Hand-over after the visit to the technical college group.

They need a robot vision training station: one bench on which students program a six-axis arm, a camera and a PLC to sort and pack small parts. We expect to sell 60 a year.

**The exercise**
- They already own the work: pucks Ø37 × 20 in four colours, boxes 80 square and 30 high (76 inside), and lids 80 square and 25 high.
- Each colour is fed on command and passes the camera. For camera lessons the pucks must keep going round by themselves.
- The arm takes chosen pucks from a moving line, packs four to a box, closes it and stores it.
- One filling: ten pucks of each colour, seven boxes and seven lids. Room to store eight packed boxes.
- The arm changes between gripping and suction by itself, and serves every place from where it stands.

**The arm**
- 4 kg at the tool flange, hand included. Flange to ISO 9409-1-31.5-4-M5, for tools they have.
- Returns to a taught point within 0.1 mm.
- Their technician must be able to replace any joint's drive, with parts from the open market.
- Workshop dust stays out of the joints and grease stays in.

**The room**
- Floor space 2.3 × 1.6 m with the arm parked, worktop no higher than 850 mm, 300 kg at most.
- 220 V single phase, 1.5 kVA; air at 0.5 MPa.
- PLC, arm controller and drive amplifiers come in a separate cabinet, on plug-in cables.
- Teachers rearrange the modules between courses.
- An emergency stop at the bench and one in the student's hand. Both stop the drives and release the air.

**Money**
Works cost €30,000 without the cabinet, with all tooling written off over the first sixty.

We have machining, sheet metal, welding, painting and assembly in house. Foundries, moulders, forges, printing bureaus, extruders, gear cutters and board makers are all within a day's drive.

**Design reasoning**

**Keeping the pucks in circulation**

I start with the work, not the arm. A puck in acetal weighs about 30 g (π/4 × 3.7² × 2 × 1.41), so the one heavy load case is 4 kg on the stretched arm.

For the camera lessons the pucks must circulate. A turntable is simplest, but 2.74 m of track needs 2743/π = 873 mm across its centre line, some 936 overall. Two opposed belts need a transfer at each end. An oval of side-flexing chain, 63 wide, gives the same track in a frame 480 deep and leaves the bench behind it free for the arm. I take 108 links of 25.4 mm round two 37-tooth sprockets. Chain and forty pucks weigh 3.5 kg; at a friction of 0.3 that is 10 N, or 1.5 N·m at 150 mm radius. The worm gear motor gives 12 N·m, which leaves plenty for the bends, and 70°/s moves the chain at 183 mm/s. The other wheel's pedestal slides 13 mm. By then the slack is one link, and that link comes out.

Picking from the chain would mean tracking a loop that has no position count. A deflector therefore leads the pucks onto a straight belt, 880 between rollers, with a small servo whose encoder the arm follows. Two screws hold the deflector; without it the pucks circulate. A V at the belt's end stops any puck that the arm leaves, and it goes back by hand. Hands then come under a fast arm, so the bench needs guards whose doors stop it when opened, except for slow teaching by pendant. Their weight, floor space and the arm's room inside have to be worked out.

Four tubes stand inside the oval. Each holds 240/20 = 12 pucks. Air is in the room, so a 16 mm cylinder pushes the lowest puck out with 201 mm² × 0.5 MPa = 100 N, while a 10 mm one clamps the puck above. A stroke of 75 leaves the puck about 1 mm short of the chain's middle. Electric pushers would need ten more drives and amplifiers across feeders and magazines. The same 16 mm bore, with 110 stroke, pushes boxes and lids from under their stacks.

**An arm that can be opened**

A complete bought arm would save work, but its maker's drives are not open-market parts. I build the arm round catalogue motors, reducers and bearings. The upper arm is 310 and the forearm 335 with a 50 offset, so the wrist centre reaches 310 + √(335² + 50²) = 649 mm.

Repeatability chooses the reducers. A planetary gear with 3 arcmin of play lets the flange move 734 × 0.00087 = 0.64 mm. Strain wave units have practically none, and their crossed-roller bearings carry the link too.

With the payload's centre 50 mm beyond the flange, J4 and J5 hold 4 × 9.81 × 0.135 = 5.3 N·m, and about 0.5 more for the wrist, against ratings of 11 and 7. J6, with the load 50 mm off its axis, holds 2 against 4. I estimate J3 at 34 of 48, and J2 at 80 of 82, which is tight. J1 carries no weight; its 127 N·m peak turns a stretched arm of about 5 kg·m² to full speed in 0.3 s. Through their gearing the motors give 109, 145, 69, 16, 16 and 8 N·m from J1 to J6, so the reducers set the limits. At full joint speed the fastest, J2, turns at 6,400 rpm of its permitted 6,500.

A J2 motor in line with its reducer would add 104 mm to a shoulder that is already about 205 wide. I lay it under the barrel and drive by toothed belt; J1, J3 and J5 follow suit. J4 and J6 get frameless motors in the links. J2, J3 and J5 sit in forks: reducer on one side, thin ball bearing on the other. That bearing floats 0.6 mm, so only the reducer locates the link along its axis, and the harness passes through its sleeve. Lip and face seals close J1 to J5; J6 relies on its reducer's own.

The arm's eight main pieces are sand castings in A356. The base alone would need a 21 kg block (204 × 200 × 195), most of it swarf, and dies can't be paid off over sixty. Sand asks for 1° of draft, walls of 6 or 7, and 2 mm of stock on machined faces. Covers follow from the money too: eight moulds at perhaps €8,000 would put over €1,000 on each station. I print them in PA12 powder.

The fingers open from 68 to 88 mm, which suits an 80 mm box and a 70 mm suction tool. Pucks go to suction. Two such tools wait in a stand, and their vacuum comes through the far finger, so a tool change needs no plug.

**Where the harness twists**

J1 turns 240° each way and J4 200°. Between its clips the harness lies in slack loops, about 0.38 m long at J1 and 0.33 m at J4: 240/0.38 = 630°/m and 200/0.33 = 606°/m. Robot-grade cable takes 720. The clips are closed with the joints on their zero marks, so the twist is equal both ways. Hand cable and air surface on the forearm and reach the gripper in a free loop.

**A top that teachers can rearrange**

A welded table with tapped holes would fix the layout for good. I use eight extruded planks with a slot every 40 mm, on a frame of 40 mm profile. Modules stand on plates held by slot nuts, and the conveyor's plate has two handles. Profile needs only sawing and holes, which also serves the cost. Most plates are laser-cut; milled shapes remain in magazines, feeders, nest, shelves and tool holders.

The arm stands on a welded steel riser, 185 above the top. With the arm stretched upright, J2's 178 N·m peak also pushes its axis sideways with about 290 N, 535 above the riser's foot. Together that is 333 N·m, and along a diagonal 333/0.34 = 980 N on one M6 screw. In grade 8.8 its proof load is 20.1 × 580 = 11,700 N; what the plank's 3 mm slot lips hold, tightening included, has to be worked out. Four extra legs stand under the arm's bearers, and its two planks are screwed to those bearers.

Six different sockets under the bench's front and two on the arm's base take the cabinet's cables. No two shells are alike, so a plug fits only its own.

**Building and opening it**

The arm goes together from the base up, with the harness threaded at each joint. Each fork takes its link first, then the reducer from one side and the bearing and sleeve from the other. Pulleys slip on by hand and are kept in place by retaining compound, so they need warming to come off. Side covers open the belt drives of J2, J3 and J5. Their brakes sit in the motors, so a prop must hold the arm before a belt or motor comes off; where it stands and what it carries have to be worked out. J2's motor goes in from above, so the upper arm must come off before it. J1's motor and belt are reached through the floor plate, with the arm unbolted from its riser; its reducer comes out upward, with the shoulder off. J4 and J6 motors change as whole units, since their bearings are bonded in. On the bench go the console, the conveyor and the other modules, and the arm last; then come wiring, chain tension and zero setting.

**Check against the note**

- Circulation: met once the deflector is unscrewed; with it on, a puck that the arm leaves goes back by hand. Feeding, camera, picking from the moving belt, packing four to a box (76 - 2 × 37 = 2 mm of play) and closing the boxes: to be tested.
- Filling: met, with 12 pucks a tube for ten, and in stacks 269 high 8 boxes and 10 lids for seven of each. Storage: met, 9 places for eight.
- Every place served: met on reach; clearances on the way are to be tried. With the hand dipped 30° the fingers need at most about 530 from shoulder to wrist, at the rack's top corner. Pucks under suction need about 590, in the farthest box. The weak spot is a lid at its magazine. Taken upright by suction it needs √(651² + 57²) = 654 mm, 5 too many. Fingers take the lids.
- Tool change: provided, to be tested.
- 4 kg: to be tested; by estimate J2 has 2 N·m to spare, too few to rely on. Its load must be recalculated from the links' real masses; above 82 it needs lighter links or a larger reducer.
- Flange: met, with four M5 on a 31.5 circle, a 20 recess and a 5 dowel hole. The dowel that sets it on the reducer is 8 long, with 4 in the reducer, so in the 10 mm flange it ends 10 - (8 - 4) = 6 mm below the face. One that stood out would keep off every tool without a hole for it, so the hand brings its own. 0.1 mm: to be tested. Dust and grease: to be tested.
- Drives replaceable: J1, J2, J3 and J5 use catalogue parts, some with shafts shortened or stepped to suit, which aren't sold so: who alters a spare is still to be agreed with the buyer; to be tried by a technician. Missed at J4 and J6, whose motors are bonded into housings and onto shafts that only we make; they need a spare unit from us. Screwed rings must take the glue's place, so that catalogue motors, bearings and encoders go into the old housings and onto the old shafts; room for the rings has to be found.
- Floor space: 2.09 × 1.37 m with cables and buttons; to be checked with the guards. Worktop: met, 760 of 850.
- Mass: estimated at 260 kg without the guards, to be weighed.
- 1.5 kVA: to be tested. The arm's motors alone add up to 1,200 W; belt, chain, vision controller and monitor add 218. With losses and power factor that is too much at once. They rarely pull fully together, but the controller must cap their draw, and the cycle's demand is still to be calculated. Air: met for the ten bench cylinders, which are sized at 0.5 MPa (100 N to push, where a full tube weighs 4); gripper and ejector are to be tested.
- Separate cabinet: met, on eight sockets. Rearranging: met, in 40 mm steps front to back and freely along the slots, as far as the leads and tubes between the modules reach; monitor and vision controller only stand on the top. The conveyor's plate alone weighs 22 kg; the whole weight, and how many people must lift it, are to be established. The arm stays over its own legs.
- Emergency stops: one on the console, one on the pendant. Both cut the drives and vent the ten bench cylinders, while the gripper keeps its air, against the note, so that it drops no box or tool. Springs must close the gripper, so that its air can go too; their grip has to be tested. The vacuum dies away, so a puck may fall. To be tested.
- €30,000: not costed; that must be done before release, with the tooling spread over sixty. Profile, laser-cut plate, sand castings and printed covers serve it.

Some risks stay open. Harness life needs a cycling test. The first forearm casting must be inspected for a void at the root of its near cheek, and the upper arm has heavy places without feeders. Voids there could drop the arm on someone, so the foundry feeds or chills these places, and no arm leaves us before the first forearm and the first upper arm have been X-rayed and found sound. The J1 cable guide is pressed in with no anvil behind it, so the force, and what carries it, need a calculation. The floors under some M3 holes in shoulder and elbow are thin, and may break through, so the castings need more metal there.

The model that follows still lacks these changes:
- Its release waits for the guards, the prop, the gripper's springs, the rings in J4 and J6 and the thicker floors under the M3 holes.

design.py (build123d, millimetres) builds the pieces and their assembly, and ends with product, the parts list, where each made piece names the folder of its shop programs. Its other words: bodies: what moves as one, the first standing still; joins: how the copies of a body hold; joints: a tree, each at 0 in the pose drawn; couples: gears, screws, belts and cables; cables: drawn only; order: each copy with the way it comes from, and how far; show: about six seconds of the product at work; yearly: how many are made in a year; spec: the ratings, loads, sizes and flows of such a product; drives: what moves each axis; tools: tool points with their payload; tolerances: datums, sizes and fits that matter, by piece. Part 1 of 7:

FILE: design.py
"""Robot vision training station: a six-axis arm, an oval conveyor with four feeders, a camera, two magazines and a rack on a slotted bench."""

import math
from collections import defaultdict, namedtuple
from contextlib import contextmanager
from functools import cache

from build123d import *


# ---------------------------------------------------------------- sizes: fasteners and shop rules
PITCH = {2.5: 0.45, 3: 0.5, 4: 0.7, 5: 0.8, 6: 1, 8: 1.25}
CLEARANCE = {2.5: 2.9, 3: 3.4, 4: 4.5, 5: 5.5, 6: 6.6, 8: 9}
COUNTERBORE = {3: 6.5, 4: 7.5, 5: 9.5, 6: 11, 8: 14}
HEAD = {2.5: 4.5, 3: 5.5, 4: 7, 5: 8.5, 6: 10, 8: 13}  # ISO 4762
KEY = {2.5: 2, 3: 2.5, 4: 3, 5: 4, 6: 5, 8: 6}
PILLAR_FLATS, PILLAR_THREAD = {3: 5.5, 4: 7}, {3: 5, 4: 8}  # hexagon spacers: across the flats, and the depth of the tapped hole
SUNK = 2.24  # ISO 10642 head, in diameters
LEAD_IN = 0.5
PRESS, TIGHT, SLIP = 0.008, 0.03, 0.04  # on the diameter: a bearing's seat, a hub, a pilot or a bonded joint
STOCK = 2  # on the machined faces of castings
DRAFT, CORE_RADIUS = 1, 3
WALL = 7  # of the large castings
THIN_WALL = 6  # of the small castings
COVER_WALL, COVER_SEAT = 2.5, 11
GASKET, GASKET_FITTED = 1, 0.8  # the covers squeeze it by a fifth
UNION, EARTH_LUG = 12, 1  # the air unions' fine thread and the earth lugs' thickness
KEYS = {8: (3, 1.4), 12: (3, 1.4), 14: (5, 2.3), 20: (6, 2.8), 30: (8, 2)}  # shaft: width and depth in the hub; DIN 6885, the low form on thin hollow shafts
ZERO_MARK = 3  # a drilled dot on each side of a joint; with the two in line the encoder's turn count is set

# Round panel sockets. No two have the same shell, so that a plug fits its own socket only
PanelSocket = namedtuple("PanelSocket", "shell rings pin rating")
ARM_SOCKETS = {"Servo": PanelSocket(36, (1, 6, 10, 14), 1.6, "250 V 13 A"), "Signal": PanelSocket(28, (1, 6, 10, 15), 1, "50 V 3 A")}
BENCH_SOCKETS = {"Pendant": PanelSocket(24, (1, 6, 12), 1, "50 V 3 A"), "Motor": PanelSocket(32, (1, 8), 2.4, "250 V 20 A"), "Encoder": PanelSocket(16, (1, 5), 1, "50 V 3 A"),
                 "PLC": PanelSocket(40, (1, 6, 12, 18), 1.6, "50 V 10 A"), "Console": PanelSocket(22, (1, 5, 10), 1, "50 V 3 A"), "Vision": PanelSocket(20, (1, 5, 8), 1, "50 V 5 A")}

# ---------------------------------------------------------------- sizes: the arm's axes
ARM_AT = (28, 660, 945)
SHOULDER_HEIGHT, UPPER_ARM, ELBOW_OFFSET, FOREARM, WRIST = 350, 310, 50, 335, 85
POSE = (28, 14.5, 57, 29, -71, -8)  # J1 to J6; J3 counts from the forearm square to the upper arm
LIMITS = ((-240, 240), (-120, 120), (-90, 74), (-200, 200), (-120, 120), (-360, 360))

# Strain wave units. z = 0 is the flange's face on the output side
Reducer = namedtuple("Reducer", "outer flange circle screw count length sink ring height out_circle out_screw out_angles out_length shaft bore stub")
SIX, EIGHT, TWELVE = range(30, 360, 60), range(0, 360, 45), range(15, 360, 30)
SIZE_25 = Reducer(110, 16, 99, 5, 6, 20, 5.5, 85, 30, 73, 5, EIGHT, 16, 30, 21, 14)
SIZE_20 = Reducer(90, 14, 81, 3, 12, 16, 4, 70, 24, 60, 4, TWELVE, 16, 30, 21, 14)
SIZE_17 = Reducer(80, 13, 71, 3, 6, 20, 3, 60, 18, 50, 4, SIX, 16, 26, 20, 0)
SIZE_14 = Reducer(60, 9, 52, 3, 6, 10, 3.5, 42, 14, 34, 3, SIX, 10, 12, 6, 9)
SIZE_11 = Reducer(54, 14, 46.5, 3, 4, 20, 3.5, 38, 2, 31.5, 3, (20, 90, 160, 200, 340), 12, 12, 8, 0)
AXES, REDUCERS, RATIOS = ("J1", "J2", "J3", "J4", "J5", "J6"), (SIZE_25, SIZE_25, SIZE_20, SIZE_17, SIZE_14, SIZE_11), (50, 80, 100, 50, 50, 50)
RATINGS = ((51, 127, 420), (82, 178, 336), (48, 107, 250), (11, 36, 540), (7, 23, 623), (4, 8.3, 720))  # rated and peak N m, degrees a second
REDUCER_GRAMS = {25: (600, 850, 330), 20: (360, 480, 220), 17: (280, 310, 95), 14: (125, 125, 35), 11: (130, 60, 28)}  # flexspline, circular spline, wave generator

# Servo motors with brake and encoder. z = 0 is the flange's face
Servo = namedtuple("Servo", "square corner pilot circle screw shaft reach stator brake encoder socket")
SERVO_400 = Servo(60, 76, 50, 70, 4, 14, 30, 62, 24, 18, 180)
SERVO_400_SHORT = SERVO_400._replace(reach=18, socket=45)
SERVO_150 = Servo(40, 53, 30, 46, 4, 8, 25, 64, 24, 18, 315)
SERVO_100 = Servo(40, 53, 30, 46, 4, 8, 18, 50, 22, 18, 225)
SERVO_BELT = SERVO_100._replace(reach=22, brake=0)

# Frameless drives of J4 and J6. z = 0 is the back of the reducer
Drive = namedtuple("Drive", "gear outer stator rotor stack length shaft bore bearing brake encoder cap circle screw_length")
J4_DRIVE = Drive(SIZE_17, 58, 52, 32, 26, 46, 20, 15, (20, 32, 7), 16, 11, 54, 45, 35)
J6_DRIVE = Drive(SIZE_11, 39, 34, 18, 18, 34, 8, 0, (8, 16, 5), 14, 10, 36, 28, 30)
DRIVE_FLANGE, DRIVE_SCREWS, SHAFT_FLAT = 4, (90, 270), 0.8
LEAD_GROOVE, SMALL_LUG = 8, 0.6  # the way for a stator's leads and earth screw through the link's bore, and the earth lug's thickness

# Support bearings opposite the reducers, and their sleeves
Support = namedtuple("Support", "bearing pilot flange thick circle count screw bore web")
J2_SUPPORT = Support((70, 90, 10), 80, 100, 4, 90, 6, 4, 58, 10)
J3_SUPPORT = Support((55, 72, 9), 73, 88, 4, 81, 6, 3, 44, 9)
J5_SUPPORT = Support((35, 47, 7), 48, 62, 3, 55, 4, 3, 28, 6)
J1_SEAL, J2_SEAL, J3_SEAL, J4_SEAL, J5_SEAL = (150, 162, 7), (85, 95, 6), (70, 80, 6), (80, 90, 5), (42, 50, 4)
JOINT_GAP, SEAL_PRELOAD, BEARING_SHOULDER = 2, 0.7, 3.6
BEARING_FLOAT, TRACK_RIM, HUB_CHAMFER = 0.6, 4, 1.5  # end float of a support bearing; how far a face seal's machined track reaches past it; lead-in for the J1 seal
J1_GUIDE_SEAT, J4_GUIDE_SEAT, J4_GUIDE_BUSH = 21, 15, 14.2

# A clip holds the harness on each side of J1 and of J4; between the two it twists freely, through the guide and round a slack loop
Clip = namedtuple("Clip", "bore loop width screw")  # loop: its middle, beside the screw and over the foot
CLIP_SCREW, CLIP_THREAD, CLIP_PILLAR, CLIP_SEAT = 4, 8, 30, 12
J1_CLIP, J4_CLIP = Clip(12, (16, 8), 12, CLIP_SCREW), Clip(9, (14.5, 6.5), 12, CLIP_SCREW)

# S3M belt stages
BELT_PITCH, J1_TEETH, BIG_TEETH, SMALL_TEETH, WRIST_TEETH = 3, 48, 40, 28, 24
PULLEY_JOURNAL = 20  # the input shafts of J2 and J3 carry no cables, and are stepped down for their pulleys
PULLEY_WIDTH, WRIST_PULLEY_WIDTH, BELT_BACK = 12, 8, 1.2

# ---------------------------------------------------------------- sizes: base
FOOT, FOOT_HEIGHT, FOOT_BOLTS = 200, 18, 160
BASE_RADIUS, BASE_TOP, BASE_BACK = 96, 195, -104
BASE_PLAN = [(0, 0, BASE_RADIUS), (-FOOT_BOLTS / 2, FOOT_BOLTS / 2, -12), (-98, 56, 14), (-98, -56, 14), (-FOOT_BOLTS / 2, -FOOT_BOLTS / 2, -12)]
J1_SEAT, J1_DECK = 133, 118
J1_MOTOR_X, J1_PLATE = -54, 4
J1_PLATE_SCREWS = [(J1_MOTOR_X, -43), (J1_MOTOR_X, 43)]
BASE_CLIP, BASE_CLIP_TURN = (-24, 68), 110
BASE_OPENING, FLOOR_PLATE = 164, 180
FLOOR_SCREW_CIRCLE = 172
BOX_DEPTH, BOX_WIDTH, BOX_BOTTOM, BOX_TOP = 26, 132, 20, 193
BOX_SCREWS = [(y, z) for y in (-58, 58) for z in (32, 88, 176)]
SOCKETS, AIR_INLET = [(24, 56), (-24, 56)], (-8.5, 115)  # the air comes in at the cover's far side
BATTERY_BOARD, BATTERY_BOARD_Z, BATTERY_Z = (84, 30), 136, 168
BATTERY_BOARD_HOLES = [(-37, 0), (37, 0)]
BATTERY_SCREWS = [(-31, BATTERY_Z), (31, BATTERY_Z)]

# ---------------------------------------------------------------- sizes: shoulder, about the J2 axis
TURNTABLE_RADIUS, TURNTABLE_BOTTOM, LEDGE = 94, -154, -141
HUB_BOTTOM, HUB_FLOOR = -174, -162
J1_OUTPUT = J1_SEAT + SIZE_25.flange + SIZE_25.height - SHOULDER_HEIGHT
SLOPE_RIDGE, REAR_SLOPE, FRONT_SLOPE = (27, -80.5), 30, 25
SLOPE_SHEET, SLOPE_REAR, SLOPE_FRONT = 1.5, 98, 50
KEYHOLE = [(0, 0, 81), (-20, -101, 38), (20, -101, 38)]
CHEEK_IN, CHEEK_FLOOR, CHEEK_OUT, SHOULDER_COVER = 57, 67, 84, 17
CHEEK_ROOT = [(-70, LEDGE - STOCK), (70, LEDGE - STOCK), (70, -100), (55, -85), (-50, -100), (-70, -129)]
SHOULDER_SCREWS = [(side * x, z) for x, z in ((47, 57), (65, -35), (39, -113)) for side in (-1, 1)]
SHOULDER_PADS = [((-15, 69), (15, 69)), ((-15, -123), (15, -123))]
CHEEK_SCREWS, CHEEK_DOWEL = [(-54, -132), (62, -131), (62, -112)], [(-44, -134)]
J2_MOTOR, J2_PLATE = (19, -121), 6
J2_PLATE_SCREWS = [(-21, -124), (42, -98)]
CHEEK_CABLE_HOLE = (-23, -122)
SHOULDER_CLIP, SHOULDER_CLIP_TURN, SHOULDER_CLIP_Z = (-27, -10), -36, HUB_FLOOR + 3

# ---------------------------------------------------------------- sizes: upper arm, about the J2 axis
ARM_HALF, ARM_EDGE = 55, 7
ARM_OUTLINE = [(0, 0, 80), (70, 80, -26), (-4, 217, 12), (-57, 217, 12)]
FORK = [(0, UPPER_ARM, 56), (-31, 197, 43)]
FORK_FLOOR, FORK_OUT, ELBOW_COVER = 64, 74, 24
CROWN, CROWN_AT = 900, (-14, 260)
FORK_SCREWS = [(18, 357), (-54, 277), (-67, 199), (29, 252), (-3, 176)]
FORK_PADS = [((-1, 343), (28, 334)), ((-53, 246), (-58, 217)), ((13, 225), (2, 197))]
J3_MOTOR, MOTOR_PLATE, MOTOR_SLOTS = (-31, 200), 4, 30
BACK_LEAN, BACK_AT = 3, (-73.5, 128)
BACK_PLATE = (84, 166, 1.5)
BACK_SCREWS = [(u, v) for u in (-36, 36) for v in (-77, 0, 77)]
MARK_AT, MARK_SCREW = (-49, 340), (-54, 345)  # the ear on the far fork, and its screw

# ---------------------------------------------------------------- sizes: elbow, about the J3 axis
ELBOW_HALF, ELBOW_EDGE, ELBOW_FRONT = 53, 9, 64
ELBOW_OUTLINE = [(0, 0, 54), (62, 10, 12), (62, 88, 12), (-8, 30, 70), (-50, -8, 20)]
CAP_TILT, CAP_SEAM, CAP_NOTCH = 60, 28, 52
CAP_SCREWS = [(t, y) for t in (-45, 88) for y in (-37, 37)]
J4_SEAT, J4_WALL = 53, 9
ELBOW_CLIP, ELBOW_CLIP_TURN = (-20, 2), 125

# ---------------------------------------------------------------- sizes: forearm, about the J4 axis
TUBE_START, TUBE_END = 65, 144
TUBE_SECTIONS = ((102, 100, 28), (126, 104, 20))
J4_OUTPUT = J4_SEAT + DRIVE_FLANGE + SIZE_17.flange + SIZE_17.height
TUBE_SCREWS, TUBE_PILOT = [(y, z) for y in (-22, 22) for z in (-30, 30)], 60
GREASE_PLUG_X, GREASE_PLUG_Y, SPIGOT = 81, 47, 3
COLLAR_END, FORK_START = 152, 265
FOREARM_OUTLINE = [(FOREARM, 0, 48), (134, 42, 10), (134, -42, 10)]
FOREARM_COVER_OUTLINE = [(FOREARM, 0, 43), (157, 43, 4), (157, -43, 4)]
FOREARM_TRAY = [(FOREARM, 0, 43), (162, 38, 9), (162, -38, 9)]
FOREARM_IN, FOREARM_FLOOR, FOREARM_OUT, FOREARM_COVER = 37, 43, 50, 14
FOREARM_SCREWS = [(160, -37), (160, 37), (275, -36), (275, 36), (371, 0)]
FOREARM_STUDS = [(235, -31), (235, 31)]
J5_MOTOR_X = 222.5
FOREARM_CLIP, FOREARM_CLIP_TURN = (173, -J4_CLIP.loop[0]), 90
END_SCREWS = [(0, -41), (0, 41)]
VALVE_SEAT, VALVE_SCREWS, EJECTOR_SCREWS = 52, [(168, 0), (206, 0)], [(236, -20), (252, -20)]
HAND_PORT, HAND_PORT_BORE = (187, 0), 16
LEAD_PORT, LEAD_PORT_BORE, LEAD_PORT_Z = (236, -14), 10, -46.3  # z: the middle of the forearm's wall
EJECTOR_Y, SILENCER_AT = -47, (299, 14)
VALVE_PAD, BELLY_PAD, BELLY_PAD_Z = (106, 64, 8, (210, 0)), (68, 52, 6, (192, 0)), -56

# ---------------------------------------------------------------- sizes: wrist and hand
WRIST_HALF, NOSE, NOSE_END, J6_SEAT = 35, 60, 69, 55
WRIST_OUTLINE = [(0, 0, 38), (41, -34, 8), (41, 23, 8)]
FLANGE, FLANGE_THICK, FLANGE_CIRCLE, FLANGE_RECESS, FLANGE_DOWEL = 40, 10, 31.5, 20, 5  # ISO 9409-1-31.5-4-M5
ADAPTER, ADAPTER_LENGTH = 44, 52
FLANGE_PILOT, FLANGE_SPIGOT = 2.2, SIZE_11.shaft + 0.06  # length and diameter
DOWEL_POSITION, PILOT_POSITION = 0.02, 0.025  # the zones in which the hand's dowel holes and pilots lie
GRIPPER_SCREWS, GRIPPER_DOWELS = [(-15, 0), (15, 0)], [(0, -15), (0, 15)]
GRIPPER_LENGTH, GRIPPER_HEIGHT, GRIPPER_HALF, JAW_AT, JAW_THICK, JAW_STROKE = 44, 48, 25, 36, 8, 10
FINGER_START, FINGER_END, FINGER_THICK = ADAPTER_LENGTH + GRIPPER_LENGTH, 236, 5  # a finger butts on its jaw's shoulder, which squares it
FINGER_SCREWS, FINGER_HOLES = [(111, -12.5), (111, 12.5)], [(156, 0), (206, 0)]

# ---------------------------------------------------------------- sizes: bench
BENCH, BENCH_LEFT, BENCH_LENGTH, BENCH_FRONT = 760, -900, 2000, -160
PLANK, PLANKS, SLOT_PITCH = (160, 20), 8, 40
BENCH_DEPTH = PLANK[0] * PLANKS
BENCH_BAR, CASTOR_HEIGHT = 40, 80
BENCH_RAIL_Z, CONSOLE_RAIL_Z, LOW_RAIL_Z = BENCH - PLANK[1] - BENCH_BAR / 2, 615, 200
BEARER_X, RISER_PLANKS = (-160, 220), (4, 5)  # the two planks under the arm are screwed to these bearers too
RISER_LEG_Y = (ARM_AT[1] - 140, ARM_AT[1] + 140)  # four more legs carry those bearers under the arm
BRACE, BRACE_HOLE, BRACE_WALL = 80, 55, 6
CORE_SEAT, PLANK_SEAT = 15, 17  # screw heads bear this far down, on a profile's core or a slot's floor
TIE_WASHER = (8.4, 24, 2)  # ISO 7093; it bridges the leg's slot
CONSOLE_LEFT, CONSOLE_LENGTH, CONSOLE_SHEET, CONSOLE_BROW, CONSOLE_SLOPE, CONSOLE_FACE = -745, 1690, 1.5, -178, 65, 130
CONSOLE_SCREWS = (-600, 100, 800)
PANEL_X, PANEL_SIZE, PANEL_DOWN, BUTTON_DOWN, BUTTON_HOLE = -466, (458, 116), 64, 64, 22.3
BUTTON_X = [-630 + 79 * k for k in range(5)]
CONSOLE_OUTLET = (BUTTON_X[2], BENCH_FRONT - 30)
PANEL_SCREWS = [(PANEL_X + dx, PANEL_DOWN + dy) for dx in (-224, -75, 75, 224) for dy in (-52, 52)]
RISER, RISER_WALL, RISER_PLATE, RISER_FOOT, RISER_TOP = 200, 5, 10, 280, (256, 210)
RISER_LENGTH = ARM_AT[2] - BENCH - 2 * RISER_PLATE
RISER_SCREWS, RISER_EARTH = [(x, y) for x in (-120, 120) for y in (-120, 120)], (-60, -120)

# ---------------------------------------------------------------- sizes: conveyor
BAR = 20
RAIL_SEAT = 6.5  # the frame's screw heads bear this far down, on the profile's core
PLATE_HALF, PLATE_FRONT, PLATE_BACK, PLATE_TOP = 780, -25, 505, 770
PLATE_SCREWS = [(x, y) for x in (-766, 766) for y in (20, 460)]
PLATE_EARTH = (-720, 372)
HANDLE_SCREWS = [(x, y) for x in (-766, 766) for y in (68, 178)]
FRAME_HALF, FRAME_DEPTH, FRAME_TOP, MID_POST_X, MID_RAIL_Z = 675, 480, 930, 330, 830
FRONT_Y, BACK_Y, CORNER_X = BAR / 2, FRAME_DEPTH - BAR / 2, FRAME_HALF - BAR / 2
CROSS_X, CROSS_Z = (-510, -306, -102, 102, 306, 510), FRAME_TOP - 30
SIDE_BAY, MIDDLE_BAY = CORNER_X - MID_POST_X - BAR, 2 * MID_POST_X - BAR
SIDE_BAY_X = (CORNER_X + MID_POST_X) / 2
GUSSET, GUSSET_HOLE = 28, 18
CHAIN_WIDTH, CHAIN_PITCH, CHAIN_LINKS, CHAIN_BOTTOM, CHAIN_TOP = 63, 25.4, 108, 920, 929
CHAIN_PLATE, KNUCKLE, KNUCKLE_SET_BACK = 4, 8, 0.5  # each link has a knuckle under its plate, inside its edge
SPROCKET_TEETH, SPROCKET, TOOTH_ROOT, TOOTH_TIP, TOOTH_HEIGHT = 37, 4, 10, 5, 5
WHEEL = SPROCKET_TEETH * CHAIN_PITCH / math.pi - CHAIN_WIDTH
WHEEL_X, WHEEL_Y, WHEEL_RIM, WHEEL_BOTTOM, WHEEL_TOP = (CHAIN_LINKS - SPROCKET_TEETH) * CHAIN_PITCH / 4, 205, 262, 912, 936
DISC_BOTTOM = CHAIN_BOTTOM + 0.5 + SPROCKET
TAKE_UP = (-1, 12)  # the idler slides this far to tension the chain; at the end of it one link is taken out
HUB_CIRCLE, HUB_FLANGE, WHEEL_SHAFT = 86, 6, 20
WHEEL_KEY, KEY_LENGTH, KEY_DEPTH, KEYWAY = 6, 20, 3.5, 2.8  # DIN 6885
SHAFT_TOP = WHEEL_TOP + HUB_FLANGE - 0.5 - PLATE_TOP
KEY_Z = SHAFT_TOP - 15
GUIDE_SCREWS = [(x, WHEEL_Y + dy) for x in (-306, 306) for dy in (-150, 150)]
IDLER_TOP, IDLER_BEARING, PEDESTAL_FOOT, PEDESTAL_SCREWS = 885, (20, 42, 12), 110, [(x, y) for x in (-11, 22) for y in (-36, 36)]
PEDESTAL_SLOT = 6.6
GEAR_MOTOR_SCREWS = [(dx, dy) for dx in (-36, 36) for dy in (-54, 54)]
INNER_RAIL_Y, INNER_RAIL_LENGTH, BED_Y, BED_LENGTH = 98, 720, 282, 660
DECK = 2
DECK_SCREWS = [(x, FRONT_Y) for x in (-635, -470, -425, 0, 425, 470, 635)] + [(x, BACK_Y) for x in (-635, -400, 400, 635)]
DECK_END_SCREWS = [(x, y) for x in (-CORNER_X, CORNER_X) for y in (35, 185, 445)]
FENCE_AT = [(-335, INNER_RAIL_Y, 0), (335, INNER_RAIL_Y, 0), (319, BED_Y + 30, 180)]
FENCE_HALF, FENCE_FOOT, FENCE_SCREWS, GUIDE_HEIGHT, GUIDE_CLEAR, GUIDE_SHEET = 42, 26, [(-6, 0), (6, 0)], 16, 7, 3
FENCE_LINE, DEFLECTOR_LINE = [(-12, GUIDE_HEIGHT), (-12, 0), (9, 0)], [(-110, 0), (0, 0), (0, GUIDE_HEIGHT)]
DEFLECTOR_FOOT, DEFLECTOR_SCREWS = 18, [(-320, BED_Y + 30), (-290, BED_Y + 30)]
BELT_Y, BELT_WIDTH, ROLLER_X, ROLLER, BELT_SIDE = 418, 40, 440, 16, 8
CROSSING_END, CROSSING_TOP = -320, CHAIN_TOP - 0.5  # the front bar dips where the pucks cross onto the belt
BELT_STOP = ROLLER_X - 20  # the deck reaches over the belt's end with a V, which stops a missed puck upright
ROLLER_Z = CHAIN_TOP - 1 - ROLLER / 2
ROLLER_BEARING, BELT_MOTOR, BELT_BED_SCREWS = (8, 16, 5), (ROLLER_X - 13.5, -60), (-250, 0, 250)
GUARD_SCREWS = [(ROLLER_X - 24, 0), (ROLLER_X - 30, -26)]
BELT_SLANT = math.degrees(math.atan2(-BELT_MOTOR[1], ROLLER_X - BELT_MOTOR[0]))  # from the motor to the roller
VALVE_BANK_AT, REGULATOR_AT, DUCT_Y = (210, 100), (12, 100), 42
BEAM_X, FIBRE_AT = -280, (-650, 225)

# ---------------------------------------------------------------- sizes: feeders
FEEDER_X = [-178 + 144 * k for k in range(4)]
FEEDER_WIDTH, FEEDER_DEPTH, FEEDER_BODY, FEEDER_TOP, FEEDER_PLATE = 68, 72, 46, 24, 14
FEED_TUBE, FEED_BORE, FEED_TUBE_LENGTH, FEED_SOCKET, FEED_CAP = 50, 40, 184, 14, (56, 20)
FEED_WINDOWS, FEED_WINDOW, FEED_WAY = (52, 130), (48, 10), FEED_BORE + 1
FEED_PLAY, FEED_CAP_SOCKET, FEEDER_EYE = 0.4, 15, (-8, 14)
FEEDER_SCREWS, FEEDER_PLATE_SCREWS, FEEDER_SENSOR_SCREW = [(-27, 30), (27, 30)], [(-27, 23), (27, 23)], [(-14, 26)]
PUSH_Z, HOLD_Z, PUCK, PUCK_HEIGHT = 11, 34, 37, 20  # four pucks lie in a box with 2 to spare

# Miniature round-body cylinders with the nose and rod end of the CJ2 series. z = 0 is the shoulder of the nose; tip is the rod's end when it is drawn in
AirCylinder = namedtuple("AirCylinder", "bore outer length nose pitch rod tip thread stroke")
PUSH_CYLINDER = AirCylinder(16, 20, 134, 10, 1, 5, 28, 15, 75)
HOLD_CYLINDER = AirCylinder(10, 14, 56, 8, 1, 4, 28, 0, 10)
BOX_CYLINDER = AirCylinder(16, 20, 160, 10, 1, 5, 28, 15, 110)
ROD_ENGAGED = 10  # of a rod's thread, in its pusher
ROD_NUT_FLATS, ROD_NUT_HEIGHT = 8, 2.5  # a thin nut locks each pusher on its rod

# ---------------------------------------------------------------- sizes: camera, pendant, rack, packing side
CAMERA_POST, CAMERA_POST_AT, CAMERA_POST_TOP, CAMERA_X = 30, (-696, WHEEL_Y), 1188, -610
CAMERA_REACH, CAMERA_SHEET = CAMERA_X - CAMERA_POST_AT[0] - CAMERA_POST / 2, 4
CAMERA_BRACKET_LINE, CAMERA_POST_SCREWS, CAMERA_SCREWS = [(CAMERA_REACH, -42), (CAMERA_REACH, 0), (0, 0), (0, -42)], [(0, -20), (0, -35)], [(-8, -30), (8, -30)]
LENS_X, LENS_Z, C_MOUNT = 20, -40, 25.4  # C mount, 1-32 UN
STAND_WALL, STAND_PLATE = 2, 5
STAND_AT, STAND_POST, STAND_FOOT, STAND_TOP, STAND_TILT = (-832, 45), 45, 100, 1062, 47
STAND_SCREWS = [(x, y - STAND_AT[1]) for x, y in ((-33, 20), (40, 20), (-33, 60), (40, 60))]
PENDANT_SHIFT, PENDANT_FACE, PENDANT_STOP = 19, 46, (0, 10)
CRADLE_SHEET, CRADLE_HALF, CRADLE_CHEEK, CRADLE_ENDS = 3, 78, 16, (-120, 70)
CRADLE_LINE = [(PENDANT_SHIFT + x, z) for x, z in ((-CRADLE_HALF, CRADLE_CHEEK), (-CRADLE_HALF, 0), (CRADLE_HALF, 0), (CRADLE_HALF, CRADLE_CHEEK))]
HOOK_WIDTH, HOOK_HEIGHT, HOOK_Y = 60, 18, 56  # the pendant hangs on it by the finger recess in its back
PENDANT_CASE = [(-68, -150), (0, -161), (68, -150), (72, 100), (0, 115), (-72, 100)]  # three points on its lower arc, three on its upper
PENDANT_GUARD = [(-72, -156), (20, -165), (116, -154), (126, 48), (10, 152), (-82, 108)]
RACK_X, RACK_FRONT, RACK_SIDE, RACK_WIDTH, RACK_WAIST, RACK_HEIGHT, SHELF_LENGTH, SHELF = -720, 540, 8, 180, 138, 565, 372, 10
SHELF_Z, SHELF_SCREW_X = [261 + 143 * k for k in range(3)], (-52, 52)
SHELF_WIDTH, SHELF_POCKETS, SHELF_DEPTH, RACK_FLOOR = 170, (-120, 0, 120), 3, 12
APRON_SHEET, APRON_LINE = 1.5, [(20, 0), (SHELF_WIDTH / 2 + 1, 0), (SHELF_WIDTH / 2 + 1, SHELF_Z[0] - 24)]
RACK_Y = RACK_FRONT + RACK_SIDE + SHELF_LENGTH / 2
RACK_SCREWS = [(50, 620 - RACK_Y), (50, 860 - RACK_Y)]
BIN_AT, BIN_SIZE, BIN_PLATE, BIN_TOP = (-495, 740), (250, 340), 5, 890
BIN_POSTS = [(x, y) for x in (-115, 115) for y in (-130, 130)]
BIN_SCREWS = [(0, -160), (0, 160)]
PACKING_PLATE = (385, 1095, 515, 1000, 8)
PACKING_TOP = BENCH + PACKING_PLATE[4]
PACKING_SCREWS = [(x, y) for x in (515, 1000) for y in (540, 980)]
MAGAZINE_X, MAGAZINE_Y, MAGAZINE, MAGAZINE_BASE, MAGAZINE_RIM, MAGAZINE_ROD = 782, (620, 920), 116, 44, 22, 199
MAGAZINE_BAR, MAGAZINE_PIN, MAGAZINE_ROD_AT = 12, 8, 50
STACK_WAY = 2 * MAGAZINE_ROD_AT - MAGAZINE_BAR  # between the rods
MAGAZINE_RODS = [p for a in (-MAGAZINE_ROD_AT, MAGAZINE_ROD_AT) for b in (-26, 26) for p in ((a, b), (b, a))]
MAGAZINE_SCREWS = [(x, y) for x in (-48, 48) for y in (-50, 50)]
TABLE_Z, TABLE_THICK, TABLE_ENDS, TABLE_WIDTH, CHANNEL, CHANNEL_DEPTH = 979, 12, (-170, 190), 120, 84, 4
TABLE_POSTS = [(x, y) for x in (-158, 120) for y in (-50, 50)]
TABLE_SENSORS, BRACKET_X, BOX_PUSH_Z = [(-BOX_CYLINDER.stroke, 0), (0, 0)], 156, 13
BRACKET_SCREWS = [(BRACKET_X, -28), (BRACKET_X, 28)]
BOX, BOX_HEIGHT, LID_HEIGHT, BOX_WALL, LID_SPIGOT = 80, 30, 25, 2, 2.5
MAGAZINE_GATE, BOX_PUSHER, BOX_PUSHER_Z = BOX_HEIGHT + 1 - CHANNEL_DEPTH, 96, (0.5 - BOX_PUSH_Z, 9.5)
REAR_GATE = BOX_PUSH_Z + BOX_PUSHER_Z[1] + 1 - CHANNEL_DEPTH  # just over the pusher, so that it drags no box back
PUSHER_BACK = BRACKET_X + 4 - BOX_CYLINDER.tip + ROD_ENGAGED
CHANNEL_END = PUSHER_BACK - BOX_PUSHER - BOX_CYLINDER.stroke - BOX - 0.5  # it stops the box at the end of the stroke
NEST_POCKETS, NEST_DEPTH, NEST_CHAMFER = [103 * (k - 1.5) for k in range(4)], 5, 3
NEST_AT, NEST_SIZE, NEST_Z = (547, 725), (118, 420, 12), 948
NEST_POSTS = [(x, y) for x in (-49, 49) for y in (-155, 155)]
TOOLS_AT, TOOLS_SIZE, TOOLS_Z, TOOL_SEAT, TOOL_FLATS = (440, 740), (90, 440, 8), 915, 48, 70
TOOL_HEIGHT, TOOL_SPIGOT, TOOL_CUP, TOOL_CUP_DEPTH = 30, 8, 50, 8
TOOL_KEY, TOOL_PLAY = 19, 0.5  # a flat on the spigot keeps the port's heading in the stand
FINGER_WINDOW = (30, TOOL_FLATS / 2 - 2, JAW_AT + JAW_THICK + FINGER_THICK + 3)  # width, from and to: the fingertips pass through the stand
TOOL_PORT_Z, PORT_SEAL, PORT_SEAL_SEAT = 15, (4, 8, 2.5), 2  # the far finger squeezes the seal by a fifth
TOOLS_POSTS, TOOL_PLACES = [(x, y) for x in (-35, 35) for y in (-208, 208)], [(0, -160), (0, -60)]
TERMINAL_BOARD, TERMINAL_AT, TERMINAL_Z = (150, 80), (895, 745), 798
TERMINAL_HOLES = [(x, y) for x in (-70, 70) for y in (-35, 35)] + [(-8, -15), (-8, 15)]
TERMINAL_X, TERMINAL_Y, PLC_HEADER, VALVE_HEADER, POWER_TERMINALS = [16 * k - 56 for k in range(8)], 33, (34, 8), (-40, 8), [(-66, -12), (-66, 12), (66, -10)]
MONITOR_AT, VISION_AT = (945, 270), (890, 420)
STATION_SOCKETS, SOCKET_PLATE_SCREWS = [(-790 + 50 * k, LOW_RAIL_Z - 50) for k in range(6)], [(x, LOW_RAIL_Z) for x in (-790, -490)]
STATION_AIR, BENCH_EARTH = (-490, LOW_RAIL_Z - 50), (-770, LOW_RAIL_Z)
CLAMP_BORE, CLAMP_LOOP, CLAMP_FOOT = 16, (18, 9.5), 2
BENCH_CLIP = Clip(CLAMP_BORE, CLAMP_LOOP, 16, 6)
DROP_Y, TIE_CLAMP_Y, RAIL_CLAMP_X = (330, 745), (60, 200), (-100, 350, 800)  # where the two looms leave the bench top, and their clamps below
PLATE_CLAMP = (-745, DROP_Y[0] - CLAMP_LOOP[0])

Hole = namedtuple("Hole", "kind place size depth above through pitch")
HOLES = []  # the hole table: each hole feature enters itself as its piece is built

CUT, COMMON = Mode.SUBTRACT, Mode.INTERSECT
MIDDLE = ((0, 0),)
STANDING, HANGING = (Align.CENTER, Align.CENTER, Align.MIN), (Align.CENTER, Align.CENTER, Align.MAX)
PLANES = {"X": Plane.YZ, "Y": Plane.XZ, "Z": Plane.XY}


# ================================================================ features
def polar(radius, degrees):
    return radius * math.cos(math.radians(degrees)), radius * math.sin(math.radians(degrees))


def circle_of(diameter, angles, centre=(0, 0)):
    """A bolt circle. A number for angles spaces so many evenly, half a step off the axis."""
    if isinstance(angles, int):
        angles = [(k + 0.5) * 360 / angles for k in range(angles)]
    return shifted([polar(diameter / 2, a) for a in angles], centre)


def shifted(points, by):
    return [(u + by[0], v + by[1]) for u, v in points]


def square_of(side):
    return [(u * side / 2, v * side / 2) for u in (-1, 1) for v in (-1, 1)]


def on(side, at, points=MIDDLE, frame=Location()):
    """Places on the face that looks toward side ("+Y") and lies at that coordinate. points: the other two coordinates."""
    k = "XYZ".index(side[1])
    normal = [(i == k) * (1 if side[0] == "+" else -1) for i in range(3)]
    return [frame * Plane((*p[:k], at, *p[k:]), (0, 1, 0) if k == 0 else (1, 0, 0), normal).location for p in points]


def wrapped(circles, inset=0):
    """The outline drawn taut round circles (u, v, radius), anticlockwise; a negative radius is a hollow."""
    discs = [(Vector(u, v), r - inset) for u, v, r in circles]
    normals = [Vector(*polar(1, math.degrees(math.atan2((b - a).Y, (b - a).X) - math.acos((p - q) / (b - a).length))))
               for (a, p), (b, q) in zip(discs, discs[1:] + discs[:1])]
    with BuildSketch() as sketch:
        with BuildLine():
            for k, (centre, r) in enumerate(discs):
                into, out, (after, after_r) = normals[k - 1], normals[k], discs[(k + 1) % len(discs)]
                TangentArc(centre + into * r, centre + out * r, tangent=(-into.Y, into.X))
                Line(centre + out * r, after + out * after_r)
        make_face()
    return sketch.sketch


def rounded(width, height, radius, centre=(0, 0)):
    with BuildSketch() as sketch:
        with Locations(centre):
            RectangleRounded(width, height, radius)
    return sketch.sketch


def outline(points, radius=0):
    with BuildSketch() as sketch:
        Polygon(*points, align=None)
        if radius:
            fillet(sketch.vertices(), radius)
    return sketch.sketch


def slots(ends, width):
    """Round-ended slots, each between two points."""
    with BuildSketch() as sketch:
        for a, b in ends:
            SlotCenterPoint(((a[0] + b[0]) / 2, (a[1] + b[1]) / 2), b, width)
    return sketch.sketch


def tray(circles, rim, bosses, boss):
    """The hollow inside a rim, less the bosses of the cover screws, each tied to the rim."""
    edge = wrapped(circles, -boss).wire()
    ties = [(p, tuple(edge.closest_points(Vector(*p))[0])[:2]) for p in bosses]
    with BuildSketch() as sketch:
        add(wrapped(circles, rim))
        add(slots(ties, boss), mode=CUT)
    return sketch.sketch


def plane_at(axis, at):
    return PLANES[axis].offset(-at if axis == "Y" else at)


def prism(sketch, axis, start, end, mode=Mode.ADD):
    """Extrudes a sketch, drawn in the other two coordinates, along an axis."""
    extrude(plane_at(axis, start) * sketch, abs(end - start), dir=[(a == axis) * math.copysign(1, end - start) for a in "XYZ"], mode=mode)


def core(sketch, axis, start, end):
    """A prism with rounded ends, which leaves fillets in a casting."""
    with BuildPart() as body:
        prism(sketch, axis, start, end)
        fillet(body.edges().filter_by(PLANES[axis]), CORE_RADIUS)
    return body.part


def block(x0, x1, y0, y1, z0, z1, mode=Mode.ADD):
    with Locations(((x0 + x1) / 2, (y0 + y1) / 2, (z0 + z1) / 2)):
        Box(abs(x1 - x0), abs(y1 - y0), abs(z1 - z0), mode=mode)


def rod(axis, diameter, start, end, points=MIDDLE, mode=Mode.ADD):
    with Locations(*on("+" + axis, min(start, end), points)):
        Cylinder(diameter / 2, abs(end - start), align=STANDING, mode=mode)


def turned(profile, mode=Mode.ADD):
    """Revolves (radius, z) corners about Z."""
    revolve(Plane.XZ * outline(profile), Axis.Z, mode=mode)


@cache
def cutter(*profile):
    with BuildPart() as tool:
        turned([(0, profile[0][1]), *profile, (0, profile[-1][1])])
    return tool.part


def holes(places, *profile):
    """Cuts a round form, given as (radius, z) from its mouth down, at each place."""
    add([place * cutter(*profile) for place in places], mode=CUT)


def noted(kind, places, size, depth, above=0, through=True, pitch=0):
    HOLES.extend(Hole(kind, place, size, depth, above, through, pitch) for place in places)


def tapped(places, size, depth, through=False, pitch=0):
    pitch = pitch or PITCH[size]
    core = (size - pitch) / 2
    holes(places, (size / 2, 0), (size / 2, -depth), *(() if through else ((core, -depth), (core, -depth - 2 * pitch))))
    noted("tapped", places, size, depth, through=through, pitch=pitch)


def plain(places, diameter, depth, kind="drilled", through=True):
    holes(places, (diameter / 2, 0), (diameter / 2, -depth))
    noted(kind, places, diameter, depth, through=through)


def reamed(places, diameter, depth, through=False):
    plain(places, diameter, depth, "reamed", through)


def drilled(places, size, depth):
    plain(places, CLEARANCE[size], depth)


def spot_faced(places, diameter, above):
    """A flat-bottomed recess whose floor is at the place."""
    holes(places, (diameter / 2, above), (diameter / 2, 0))
    noted("spot-faced", places, diameter, 0, above)


def counterbored(places, size, depth, above):
    """A clearance hole under a screw's head, which sits at the place; the counterbore rises from there."""
    spot_faced(places, COUNTERBORE[size], above)
    drilled(places, size, depth)


def countersunk(places, size, depth, through=True):
    rim, hole = SUNK * size / 2, CLEARANCE[size] / 2
    holes(places, (rim, 0), (hole, hole - rim), (hole, -depth))
    noted("countersunk", places, size, depth, through=through)


def zero_mark(places, depth=2):
    plain(places, ZERO_MARK, depth, through=False)


def flatted(diameter, flat):
    """A circle with one flat, which lies that far from its centre, toward +X."""
    with BuildSketch() as sketch:
        Circle(diameter / 2)
        with Locations((flat + diameter / 2, 0)):
            Rectangle(diameter, diameter, mode=CUT)
    return sketch.sketch


def lead_in(places, diameter):
    holes(places, (diameter / 2 + LEAD_IN, 0), (diameter / 2, -LEAD_IN))


def seat(places, *steps):
    """A stepped bore, as (diameter, depth) from its mouth, with a lead-in."""
    profile, top = [(steps[0][0] / 2 + LEAD_IN, 0)], LEAD_IN
    for diameter, depth in steps:
        profile += [(diameter / 2, -top), (diameter / 2, -depth)]
        top = depth
    holes(places, *profile)
    noted("seat", places, steps, top)


def pad(sketch, start, end, edge=0):
    """A drafted body on the near side of a link, from y = -start out to y = -end, with a rounded edge."""
    with BuildPart() as body:
        extrude(Plane.XZ.offset(start) * sketch, end - start, taper=DRAFT)
        if edge:
            fillet(body.faces().sort_by(Axis.Y)[0].edges(), edge)
    return body.part


def both_sides(shape):
    return [shape, shape.mirror(Plane.XZ)]


# ================================================================ standard parts
def hex_socket(top, size, depth):
    with BuildSketch() as key:
        RegularPolygon(size / 2, 6, major_radius=False)
    prism(key.sketch, "Z", top, top - depth, CUT)


def shank(size, length):
    return [(0, -length), (0.38 * size, -length), (size / 2, 0.12 * size - length)]


@cache
def make_screw(size, length):
    """ISO 4762."""
    r = HEAD[size] / 2
    with BuildPart() as screw:
        turned([*shank(size, length), (size / 2, 0), (r, 0), (r, 0.9 * size), (0.9 * r, size), (0, size)])
        hex_socket(size, KEY[size], 0.55 * size)
    return screw.part


@cache
def make_button_screw(size, length):
    """ISO 7380."""
    r, high = 0.95 * size, 0.55 * size
    with BuildPart() as screw:
        turned([*shank(size, length), (size / 2, 0), (r, 0), (r, 0.15 * high), (0.9 * r, 0.4 * high), (0.41 * r, high), (0, high)])
        hex_socket(high, 0.62 * size, 0.6 * high)
    return screw.part


@cache
def make_sunk_screw(size, length):
    """ISO 10642."""
    r = SUNK * size / 2
    with BuildPart() as screw:
        turned([*shank(size, length), (size / 2, size / 2 - r), (r, 0), (0, 0)])
        hex_socket(0, 0.62 * size, 0.44 * size)
    return screw.part


@cache
def make_set_screw(size, length):
    """ISO 4026."""
    with BuildPart() as screw:
        turned([*shank(size, length), (size / 2, 0), (0, 0)])
        hex_socket(0, size / 2, 0.48 * size)
    return screw.part


def make_ring(bore, outer, width):
    with BuildPart() as ring:
        Cylinder(outer / 2, width, align=STANDING)
        if bore:
            Cylinder(bore / 2, width, align=STANDING, mode=CUT)
    return ring.part


def raceway(bore, outer, width, play):
    """The inner ring's outside, with the groove in which the balls hold it."""
    r = (bore + 0.32 * (outer - bore)) / 2 + play
    return [(r, 0.3), (r, 0.3 * width), (r - 0.05 * (outer - bore), width / 2), (r, 0.7 * width), (r, width - 0.3)]


def make_inner_ring(bore, outer, width):
    race = raceway(bore, outer, width, 0)
    with BuildPart() as ring:
        turned([(bore / 2, 0), (race[0][0], 0), *race[1:-1], (race[0][0], width), (bore / 2, width)])
    return ring.part


def make_outer_ring(bore, outer, width):
    """The outer ring of a ball bearing, with its balls and shields."""
    land = (outer - 0.3 * (outer - bore)) / 2
    with BuildPart() as ring:
        turned([(land, 0.3), (land, 0), (outer / 2, 0), (outer / 2, width), (land, width), (land, width - 0.3), *raceway(bore, outer, width, 0.03)[::-1]])
    return ring.part


def make_lip_seal(shaft, outer, width):
    r, rim = shaft / 2, outer / 2
    with BuildPart() as seal:
        turned([(rim, 0), (rim, width), (r + 1, width), (r - 0.2, 0.4 * width), (r - 0.2, 0.2 * width), (r + 1.2, 0.2 * width), (r + 2, width - 1.2), (rim - 1.2, width - 1.2), (rim - 1.2, 0)])
    return seal.part


def make_face_seal(bore, outer, width):
    """It sits in a link's barrel, clear of the reducer's ring; its lip bears on the fork across the gap."""
    r, lip = bore / 2 + 0.5, -JOINT_GAP - SEAL_PRELOAD
    with BuildPart() as seal:
        turned([(outer / 2, 0), (outer / 2, width), (r, width), (r, 0), (r + 1.8, lip), (r + 2.8, lip), (r + 1.3, 0)])
    return seal.part


def make_grommet(hole, wall):
    """z = 0 is the middle of the wall."""
    r, half, end = hole / 2, wall / 2, wall / 2 + 2
    with BuildPart() as part:
        turned([(r - 2, -end), (r + 2, -end), (r + 2, -half), (r, -half), (r, half), (r + 0.8, half), (r - 0.5, end), (r - 2, end)])
    return part.part


def make_air_union():
    """A push-in bulkhead union; z = 0 is the outside of a 3 mm wall."""
    r = UNION / 2
    with BuildPart() as part:
        turned([(1.5, -14), (r, -14), (r, 0), (r + 1.5, 0), (r + 1.5, 4), (r - 0.5, 4), (r - 0.5, 10), (1.5, 10)])
    return part.part


def make_earth_lug():
    with BuildPart() as part:
        rod("Z", 12, 0, EARTH_LUG)
        block(0, 12, -2, 2, 0, EARTH_LUG)
        rod("X", 4.6, 9, 18, [(0, 2.4)])
        rod("Z", 6.4, 0, EARTH_LUG, mode=CUT)
    return part.part


def make_small_earth_lug():
    with BuildPart() as part:
        rod("Z", 6, 0, SMALL_LUG)
        block(-1.2, 1.2, -7, 0, 0, SMALL_LUG)
        rod("Z", 3.2, 0, SMALL_LUG, mode=CUT)
    return part.part


def make_cable_clamp(clip):
    """A rubber-lined clip for a bundle that runs along Y."""
    half = clip.width / 2
    with BuildPart() as part:
        block(-half, clip.loop[0], -half, half, 0, CLAMP_FOOT)
        rod("Y", 2 * clip.loop[1], -half, half, [clip.loop])
        rod("Y", clip.bore, -half, half, [clip.loop], CUT)
        drilled(on("+Z", CLAMP_FOOT), clip.screw, CLAMP_FOOT)
    return part.part


# ================================================================ drive units
def flange_holes(gear):
    return circle_of(gear.circle, gear.count)


def output_holes(gear):
    return circle_of(gear.out_circle, gear.out_angles)


def spline_radius(gear):
    return gear.out_circle / 2 - gear.out_screw


def roller_track(gear, play):
    """The square section of the crossed rollers, standing on a corner."""
    r, z, half = gear.ring / 2, 1.5 - gear.flange / 2, gear.flange / 9 + play
    return [(r - half, z), (r, z - half), (r + half, z), (r, z + half)]


def make_flexspline(gear, from_output):
    """The fixed part of a strain wave unit: the bearing's outer ring, the input cover and the flexspline."""
    back, race, teeth, bore = -gear.flange, gear.ring / 2 + 0.05, spline_radius(gear) - 0.1, gear.shaft / 2 + 0.05
    with BuildPart() as part:
        turned([(bore, back), (gear.outer / 2 - LEAD_IN, back), (gear.outer / 2, back + LEAD_IN), (gear.outer / 2, -LEAD_IN), (gear.outer / 2 - LEAD_IN, 0), (race, 0),
                (race, back + 2.5), (teeth, back + 2.5), (teeth, gear.height - 3), (teeth - 1, gear.height - 3), (teeth - 1, back + 2.5), (bore, back + 2.5)])
        turned(roller_track(gear, 0), CUT)
        heads = on("+Z", -gear.sink, flange_holes(gear)) if from_output else on("-Z", back + gear.sink, flange_holes(gear))
        counterbored(heads, gear.screw, gear.flange, gear.sink)
    return part.part


def make_crossed_rollers(gear):
    with BuildPart() as part:
        turned(roller_track(gear, 0))
    return part.part


def make_circular_spline(gear):
    """The output: the circular spline with the bearing's inner ring and the output cover."""
    r, top, teeth, bore = gear.ring / 2, gear.height, spline_radius(gear), gear.shaft / 2 + 0.05
    with BuildPart() as part:
        turned([(teeth, 3 - gear.flange), (r, 3 - gear.flange), (r, top - LEAD_IN), (r - LEAD_IN, top), (bore, top), (bore, top - 2.5), (teeth, top - 2.5)])
        turned(roller_track(gear, 0.05), CUT)
        tapped(on("+Z", top, output_holes(gear)), gear.out_screw, output_depth(gear), through=True)
        if gear is SIZE_11:
            reamed(on("+Z", top, flange_dowel()), FLANGE_DOWEL, 4.5)
    return part.part


def flange_dowel():
    return circle_of(FLANGE_CIRCLE, [270])


def output_depth(gear):
    return 2.7 * gear.out_screw


def drive_key(shaft, start, end, mode=Mode.ADD):
    """A parallel key in a shaft along Z, or its way in a hub."""
    width, depth = KEYS[shaft]
    block(shaft / 2 - 1.5, shaft / 2 + depth - 0.1 * (mode != CUT), -width / 2, width / 2, start, end, mode)


def flatted_bore(shaft):
    """It slides on a rotor shaft, whose flat drives it."""
    return flatted(shaft + SLIP, (shaft + SLIP) / 2 - SHAFT_FLAT)

def make_wave_generator(gear, journal=0):
    """journal: what its stub is stepped down to."""
    end, cam, stub = -gear.flange - gear.stub, min(10, gear.flange - 5), journal or gear.shaft
    with BuildPart() as part:
        rod("Z", gear.shaft, -gear.flange, gear.height - (0.5 if gear.stub else 2.5))
        rod("Z", 2 * spline_radius(gear) - 2.3, gear.height - 3 - cam, gear.height - 3)
        if gear.stub:
            rod("Z", gear.shaft, -gear.flange - 1, -gear.flange)
            rod("Z", stub, end, -gear.flange - 1)
            drive_key(stub, end, -gear.flange - 2)
            rod("Z", journal / 2 or gear.bore, end, gear.height, mode=CUT)
        else:
            prism(flatted_bore(gear.bore), "Z", end, gear.height, CUT)
    return part.part


def servo_section(servo, corner):
    with BuildSketch() as section:
        Rectangle(servo.square, servo.square)
        Circle(corner / 2, mode=COMMON)
    return section.sketch


def make_servo_stator(servo):
    with BuildPart() as part:
        prism(servo_section(servo, servo.corner), "Z", 0, -8)
        prism(servo_section(servo, 1.13 * servo.square), "Z", -8, -servo.stator)
        rod("Z", servo.pilot, 0, 2.5)
        rod("Z", 0.55 * servo.square + 1, -10, 6 - servo.stator, mode=CUT)
        rod("Z", servo.shaft + 0.1, 3, -servo.stator, mode=CUT)
        tapped(on("+Z", 0, circle_of(servo.circle, 4)), servo.screw, 8, through=True)
    return part.part


def make_servo_rotor(servo):
    """Shaft, magnets, brake disc and code disc."""
    brake, encoder = -servo.stator, -servo.stator - servo.brake
    with BuildPart() as part:
        rod("Z", servo.shaft, encoder - 6, servo.reach)
        rod("Z", 0.55 * servo.square, -10.1, 6.1 - servo.stator)
        if servo.brake:
            rod("Z", 0.7 * servo.square, brake - 3, brake - 6)
        rod("Z", 0.6 * servo.square, encoder - 4, encoder - 6)
        drive_key(servo.shaft, servo.reach - 12, servo.reach)
    return part.part


def make_servo_brake(servo):
    top = -servo.stator
    with BuildPart() as part:
        prism(servo_section(servo, 1.13 * servo.square), "Z", top, top - servo.brake)
        rod("Z", 0.7 * servo.square + 2, top - 2.8, top - 6.2, mode=CUT)
        rod("Z", servo.shaft + 1, top, top - servo.brake, mode=CUT)
    return part.part


def servo_socket(servo):
    """The keyed socket for power, brake and encoder, on the side of the encoder's cap; z points out."""
    return Rot(0, 0, servo.socket) * on("+X", 0.55 * servo.square, [(0, -servo.stator - servo.brake - 8)])[0]


def make_servo_encoder(servo):
    top = -servo.stator - servo.brake
    with BuildPart() as part:
        rod("Z", 0.9 * servo.square, top, top - servo.encoder)
        fillet(part.faces().sort_by(Axis.Z)[0].edges(), 3)
        rod("Z", 0.6 * servo.square + 2, top, top - 8, mode=CUT)
        with Locations(servo_socket(servo)):
            Box(9, 9, 8, align=HANGING)
    return part.part


def pulley_radius(teeth):
    return teeth * BELT_PITCH / (2 * math.pi) - 0.38


def make_pulley(teeth, bore, width, hub=0, flanged=True):
    """S3M, a slip fit with a keyway. It stands on z = 0, with its hub below. Only the motor's pulley has flanges: the belt slides onto the other from the side."""
    r = pulley_radius(teeth)
    with BuildPart() as part:
        with BuildSketch():
            Circle(r)
            with PolarLocations(r - 0.2, teeth):
                Circle(0.9, mode=CUT)
        extrude(amount=width)
        if flanged:
            rod("Z", 2 * r + 3, 0, 0.8)
            rod("Z", 2 * r + 3, width - 0.8, width)
        if hub:
            rod("Z", bore + 8, -hub, 0)
        rod("Z", bore + SLIP, -hub, width, mode=CUT)
        drive_key(bore, -hub, width, CUT)
    return part.part


def make_belt(first, second, centres, width, back=BELT_BACK):
    """An endless belt on two radii, at the origin and at x = centres, standing on z = 0."""
    circles = [(0, 0, first), (centres, 0, second)]
    with BuildPart() as part:
        prism(wrapped(circles, -back), "Z", 0, width)
        prism(wrapped(circles), "Z", 0, width, CUT)
    return part.part


def make_toothed_belt(first, second, centres, pulley_width):
    return make_belt(pulley_radius(first), pulley_radius(second), centres, pulley_width - 2)


def lead_hole(drive):
    """The stator's sleeved leads leave the housing here, and lie back along it in the link's groove."""
    return on("-X", -drive.outer / 2, [(0, stack_start(drive) + 3)])


def earth_hole(drive):
    return on("-X", -drive.outer / 2, [(0, 3.5 - drive.length)])


def motor_housing(drive):
    """The bearing is bonded in, so that it holds the rotor against the wave generator's thrust both ways."""
    bore, outer, width = drive.bearing
    r, rim, floor, end = drive.outer / 2, drive.gear.outer / 2 - 0.02, -drive.length + width + 2, -drive.length
    bonded = (outer + SLIP / 2) / 2
    with BuildPart() as part:
        turned([(drive.stator / 2 + 0.02 + LEAD_IN, 0), (rim, 0), (rim, LEAD_IN - DRIVE_FLANGE), (rim - LEAD_IN, -DRIVE_FLANGE), (r, -DRIVE_FLANGE), (r, end + LEAD_IN), (r - LEAD_IN, end),
                (outer / 2 - 1.5, end), (outer / 2 - 1.5, end + 2), (bonded, end + 2), (bonded, floor), (drive.stator / 2 - 1.5, floor), (drive.stator / 2 - 1.5, floor + 2),
                (drive.stator / 2 + 0.02, floor + 2), (drive.stator / 2 + 0.02, -LEAD_IN)])
        drilled(on("+Z", 0, flange_holes(drive.gear)), drive.gear.screw, DRIVE_FLANGE)
        tapped(on("-Z", end, circle_of(drive.circle, DRIVE_SCREWS)), 3, width + 2, through=True)
        plain(lead_hole(drive), 4, r - drive.stator / 2 + 1)
        tapped(earth_hole(drive), 3, 7)
    return part.part


def make_j4_motor_housing():
    return motor_housing(J4_DRIVE)


def make_j6_motor_housing():
    return motor_housing(J6_DRIVE)


def stack_start(drive):
    """Where stator and rotor begin, behind the reducer."""
    return -drive.length + drive.bearing[2] + 4


def shaft_flats(drive):
    """From and to: one flat for the wave generator, one for the brake disc."""
    return (-1, drive.gear.flange - 1), (-drive.length - drive.brake - 6, -drive.length - 0.5)


def rotor_shaft(drive):
    """Its collar lies between the bearing and the rotor. The wave generator slips on by hand, so that no force goes through the bearing's balls."""
    r, bore, ((_, front), (back, _)) = (drive.shaft + PRESS) / 2, drive.bore / 2, shaft_flats(drive)
    collar = drive.shaft / 2 + 1.2
    with BuildPart() as part:
        turned([(bore, back), (r - LEAD_IN, back), (r, back + LEAD_IN), (r, stack_start(drive) - 2), (collar, stack_start(drive) - 2), (collar, stack_start(drive)),
                (r, stack_start(drive)), (r, front - LEAD_IN), (r - LEAD_IN, front), (bore, front)])
        for ends in shaft_flats(drive):
            block(drive.shaft / 2 - SHAFT_FLAT, collar, -r, r, *ends, CUT)
    return part.part


def make_j4_rotor_shaft():
    return rotor_shaft(J4_DRIVE)


def make_j6_rotor_shaft():
    return rotor_shaft(J6_DRIVE)


def make_drive_stator(drive):
    return make_ring(drive.rotor + 1, drive.stator, drive.stack)


def make_drive_rotor(drive):
    return make_ring(drive.shaft + SLIP, drive.rotor, drive.stack)


def drive_case(drive, length, room, far_bore):
    """The fixed part of a brake or an encoder, hanging from z = 0, with room for its disc."""
    with BuildPart() as part:
        rod("Z", drive.cap, 0, -length)
        rod("Z", drive.circle - 7, 0, -room, mode=CUT)
        if far_bore:
            rod("Z", far_bore, 0, -length, mode=CUT)
        drilled(on("+Z", 0, circle_of(drive.circle, DRIVE_SCREWS)), 3, length)
    return part.part


def make_drive_brake(drive):
    return drive_case(drive, drive.brake, 5.2, drive.shaft + 1)


def make_drive_brake_disc(drive):
    """It floats along the shaft's flat, between armature and counter plate."""
    with BuildPart() as part:
        rod("Z", drive.circle - 8, 0, 4)
        prism(flatted_bore(drive.shaft), "Z", 0, 4, CUT)
    return part.part


def drive_socket(drive):
    """The keyed socket for stator, earth, brake and encoder, on the encoder's side; z points out."""
    return on("-X", -drive.cap / 2 - 3, [(0, -drive.encoder / 2)])[0]


def make_drive_encoder(drive):
    """The hollow one has a plain bush in its back, which carries the free end of the cable guide."""
    with BuildPart() as part:
        add(drive_case(drive, drive.encoder, 6.5, drive.bore and J4_GUIDE_BUSH))
        with Locations(drive_socket(drive)):
            Box(5, 8, 5, align=HANGING)
    return part.part


def make_drive_code_disc(drive):
    return make_ring(drive.shaft + SLIP, drive.circle - 8, 3)


def bearing_sleeve(support):
    """z = 0 is the face under its flange; the journal points up. The bearing floats on it: only the reducer locates the link along its axis."""
    journal, _, width = support.bearing
    shoulder, r, pilot, bore = support.web + JOINT_GAP - BEARING_FLOAT, (journal - SLIP / 2) / 2, (support.pilot - SLIP) / 2, support.bore / 2
    end = support.web + JOINT_GAP + width + BEARING_FLOAT
    with BuildPart() as part:
        turned([(bore + 1, -support.thick), (support.flange / 2 - LEAD_IN, -support.thick), (support.flange / 2, LEAD_IN - support.thick), (support.flange / 2, 0), (pilot, 0),
                (pilot, support.web - LEAD_IN), (pilot - LEAD_IN, support.web), (r + 1.8, support.web), (r + 1.8, shoulder), (r, shoulder), (r, end - LEAD_IN), (r - LEAD_IN, end),
                (bore + 1, end), (bore, end - 1), (bore, 1 - support.thick)])
        drilled(on("+Z", 0, circle_of(support.circle, support.count)), support.screw, support.thick)
    return part.part


def make_j2_sleeve():
    return bearing_sleeve(J2_SUPPORT)


def make_j3_sleeve():
    return bearing_sleeve(J3_SUPPORT)


def make_j5_sleeve():
    return bearing_sleeve(J5_SUPPORT)


def cable_guide(outer, bore, length, tight=TIGHT):
    """Keeps the harness off a fast hollow shaft. It hangs from z = 0; its collar is pressed into a bore that is cut with the reducer's pilot."""
    r, collar = outer / 2, (outer + 1 + tight) / 2
    with BuildPart() as part:
        turned([(bore / 2 + 1, 1.5), (r + 2.5, 1.5), (r + 2.5, 0), (collar, 0), (collar, -7), (r, -8), (r, LEAD_IN - length), (r - LEAD_IN, -length),
                (bore / 2 + LEAD_IN, -length), (bore / 2, LEAD_IN - length), (bore / 2, 0.5)])
    return part.part


def make_j1_cable_guide():
    return cable_guide(J1_GUIDE_SEAT - 1, 17, 75, 2 * TIGHT)


def make_j4_cable_guide():
    return cable_guide(J4_GUIDE_SEAT - 1, 11, 112)


def motor_seat(servo, thick):
    rod("Z", servo.pilot + 0.2, 0, thick, mode=CUT)
    countersunk(on("+Z", thick, circle_of(servo.circle, 4)), servo.screw, thick)
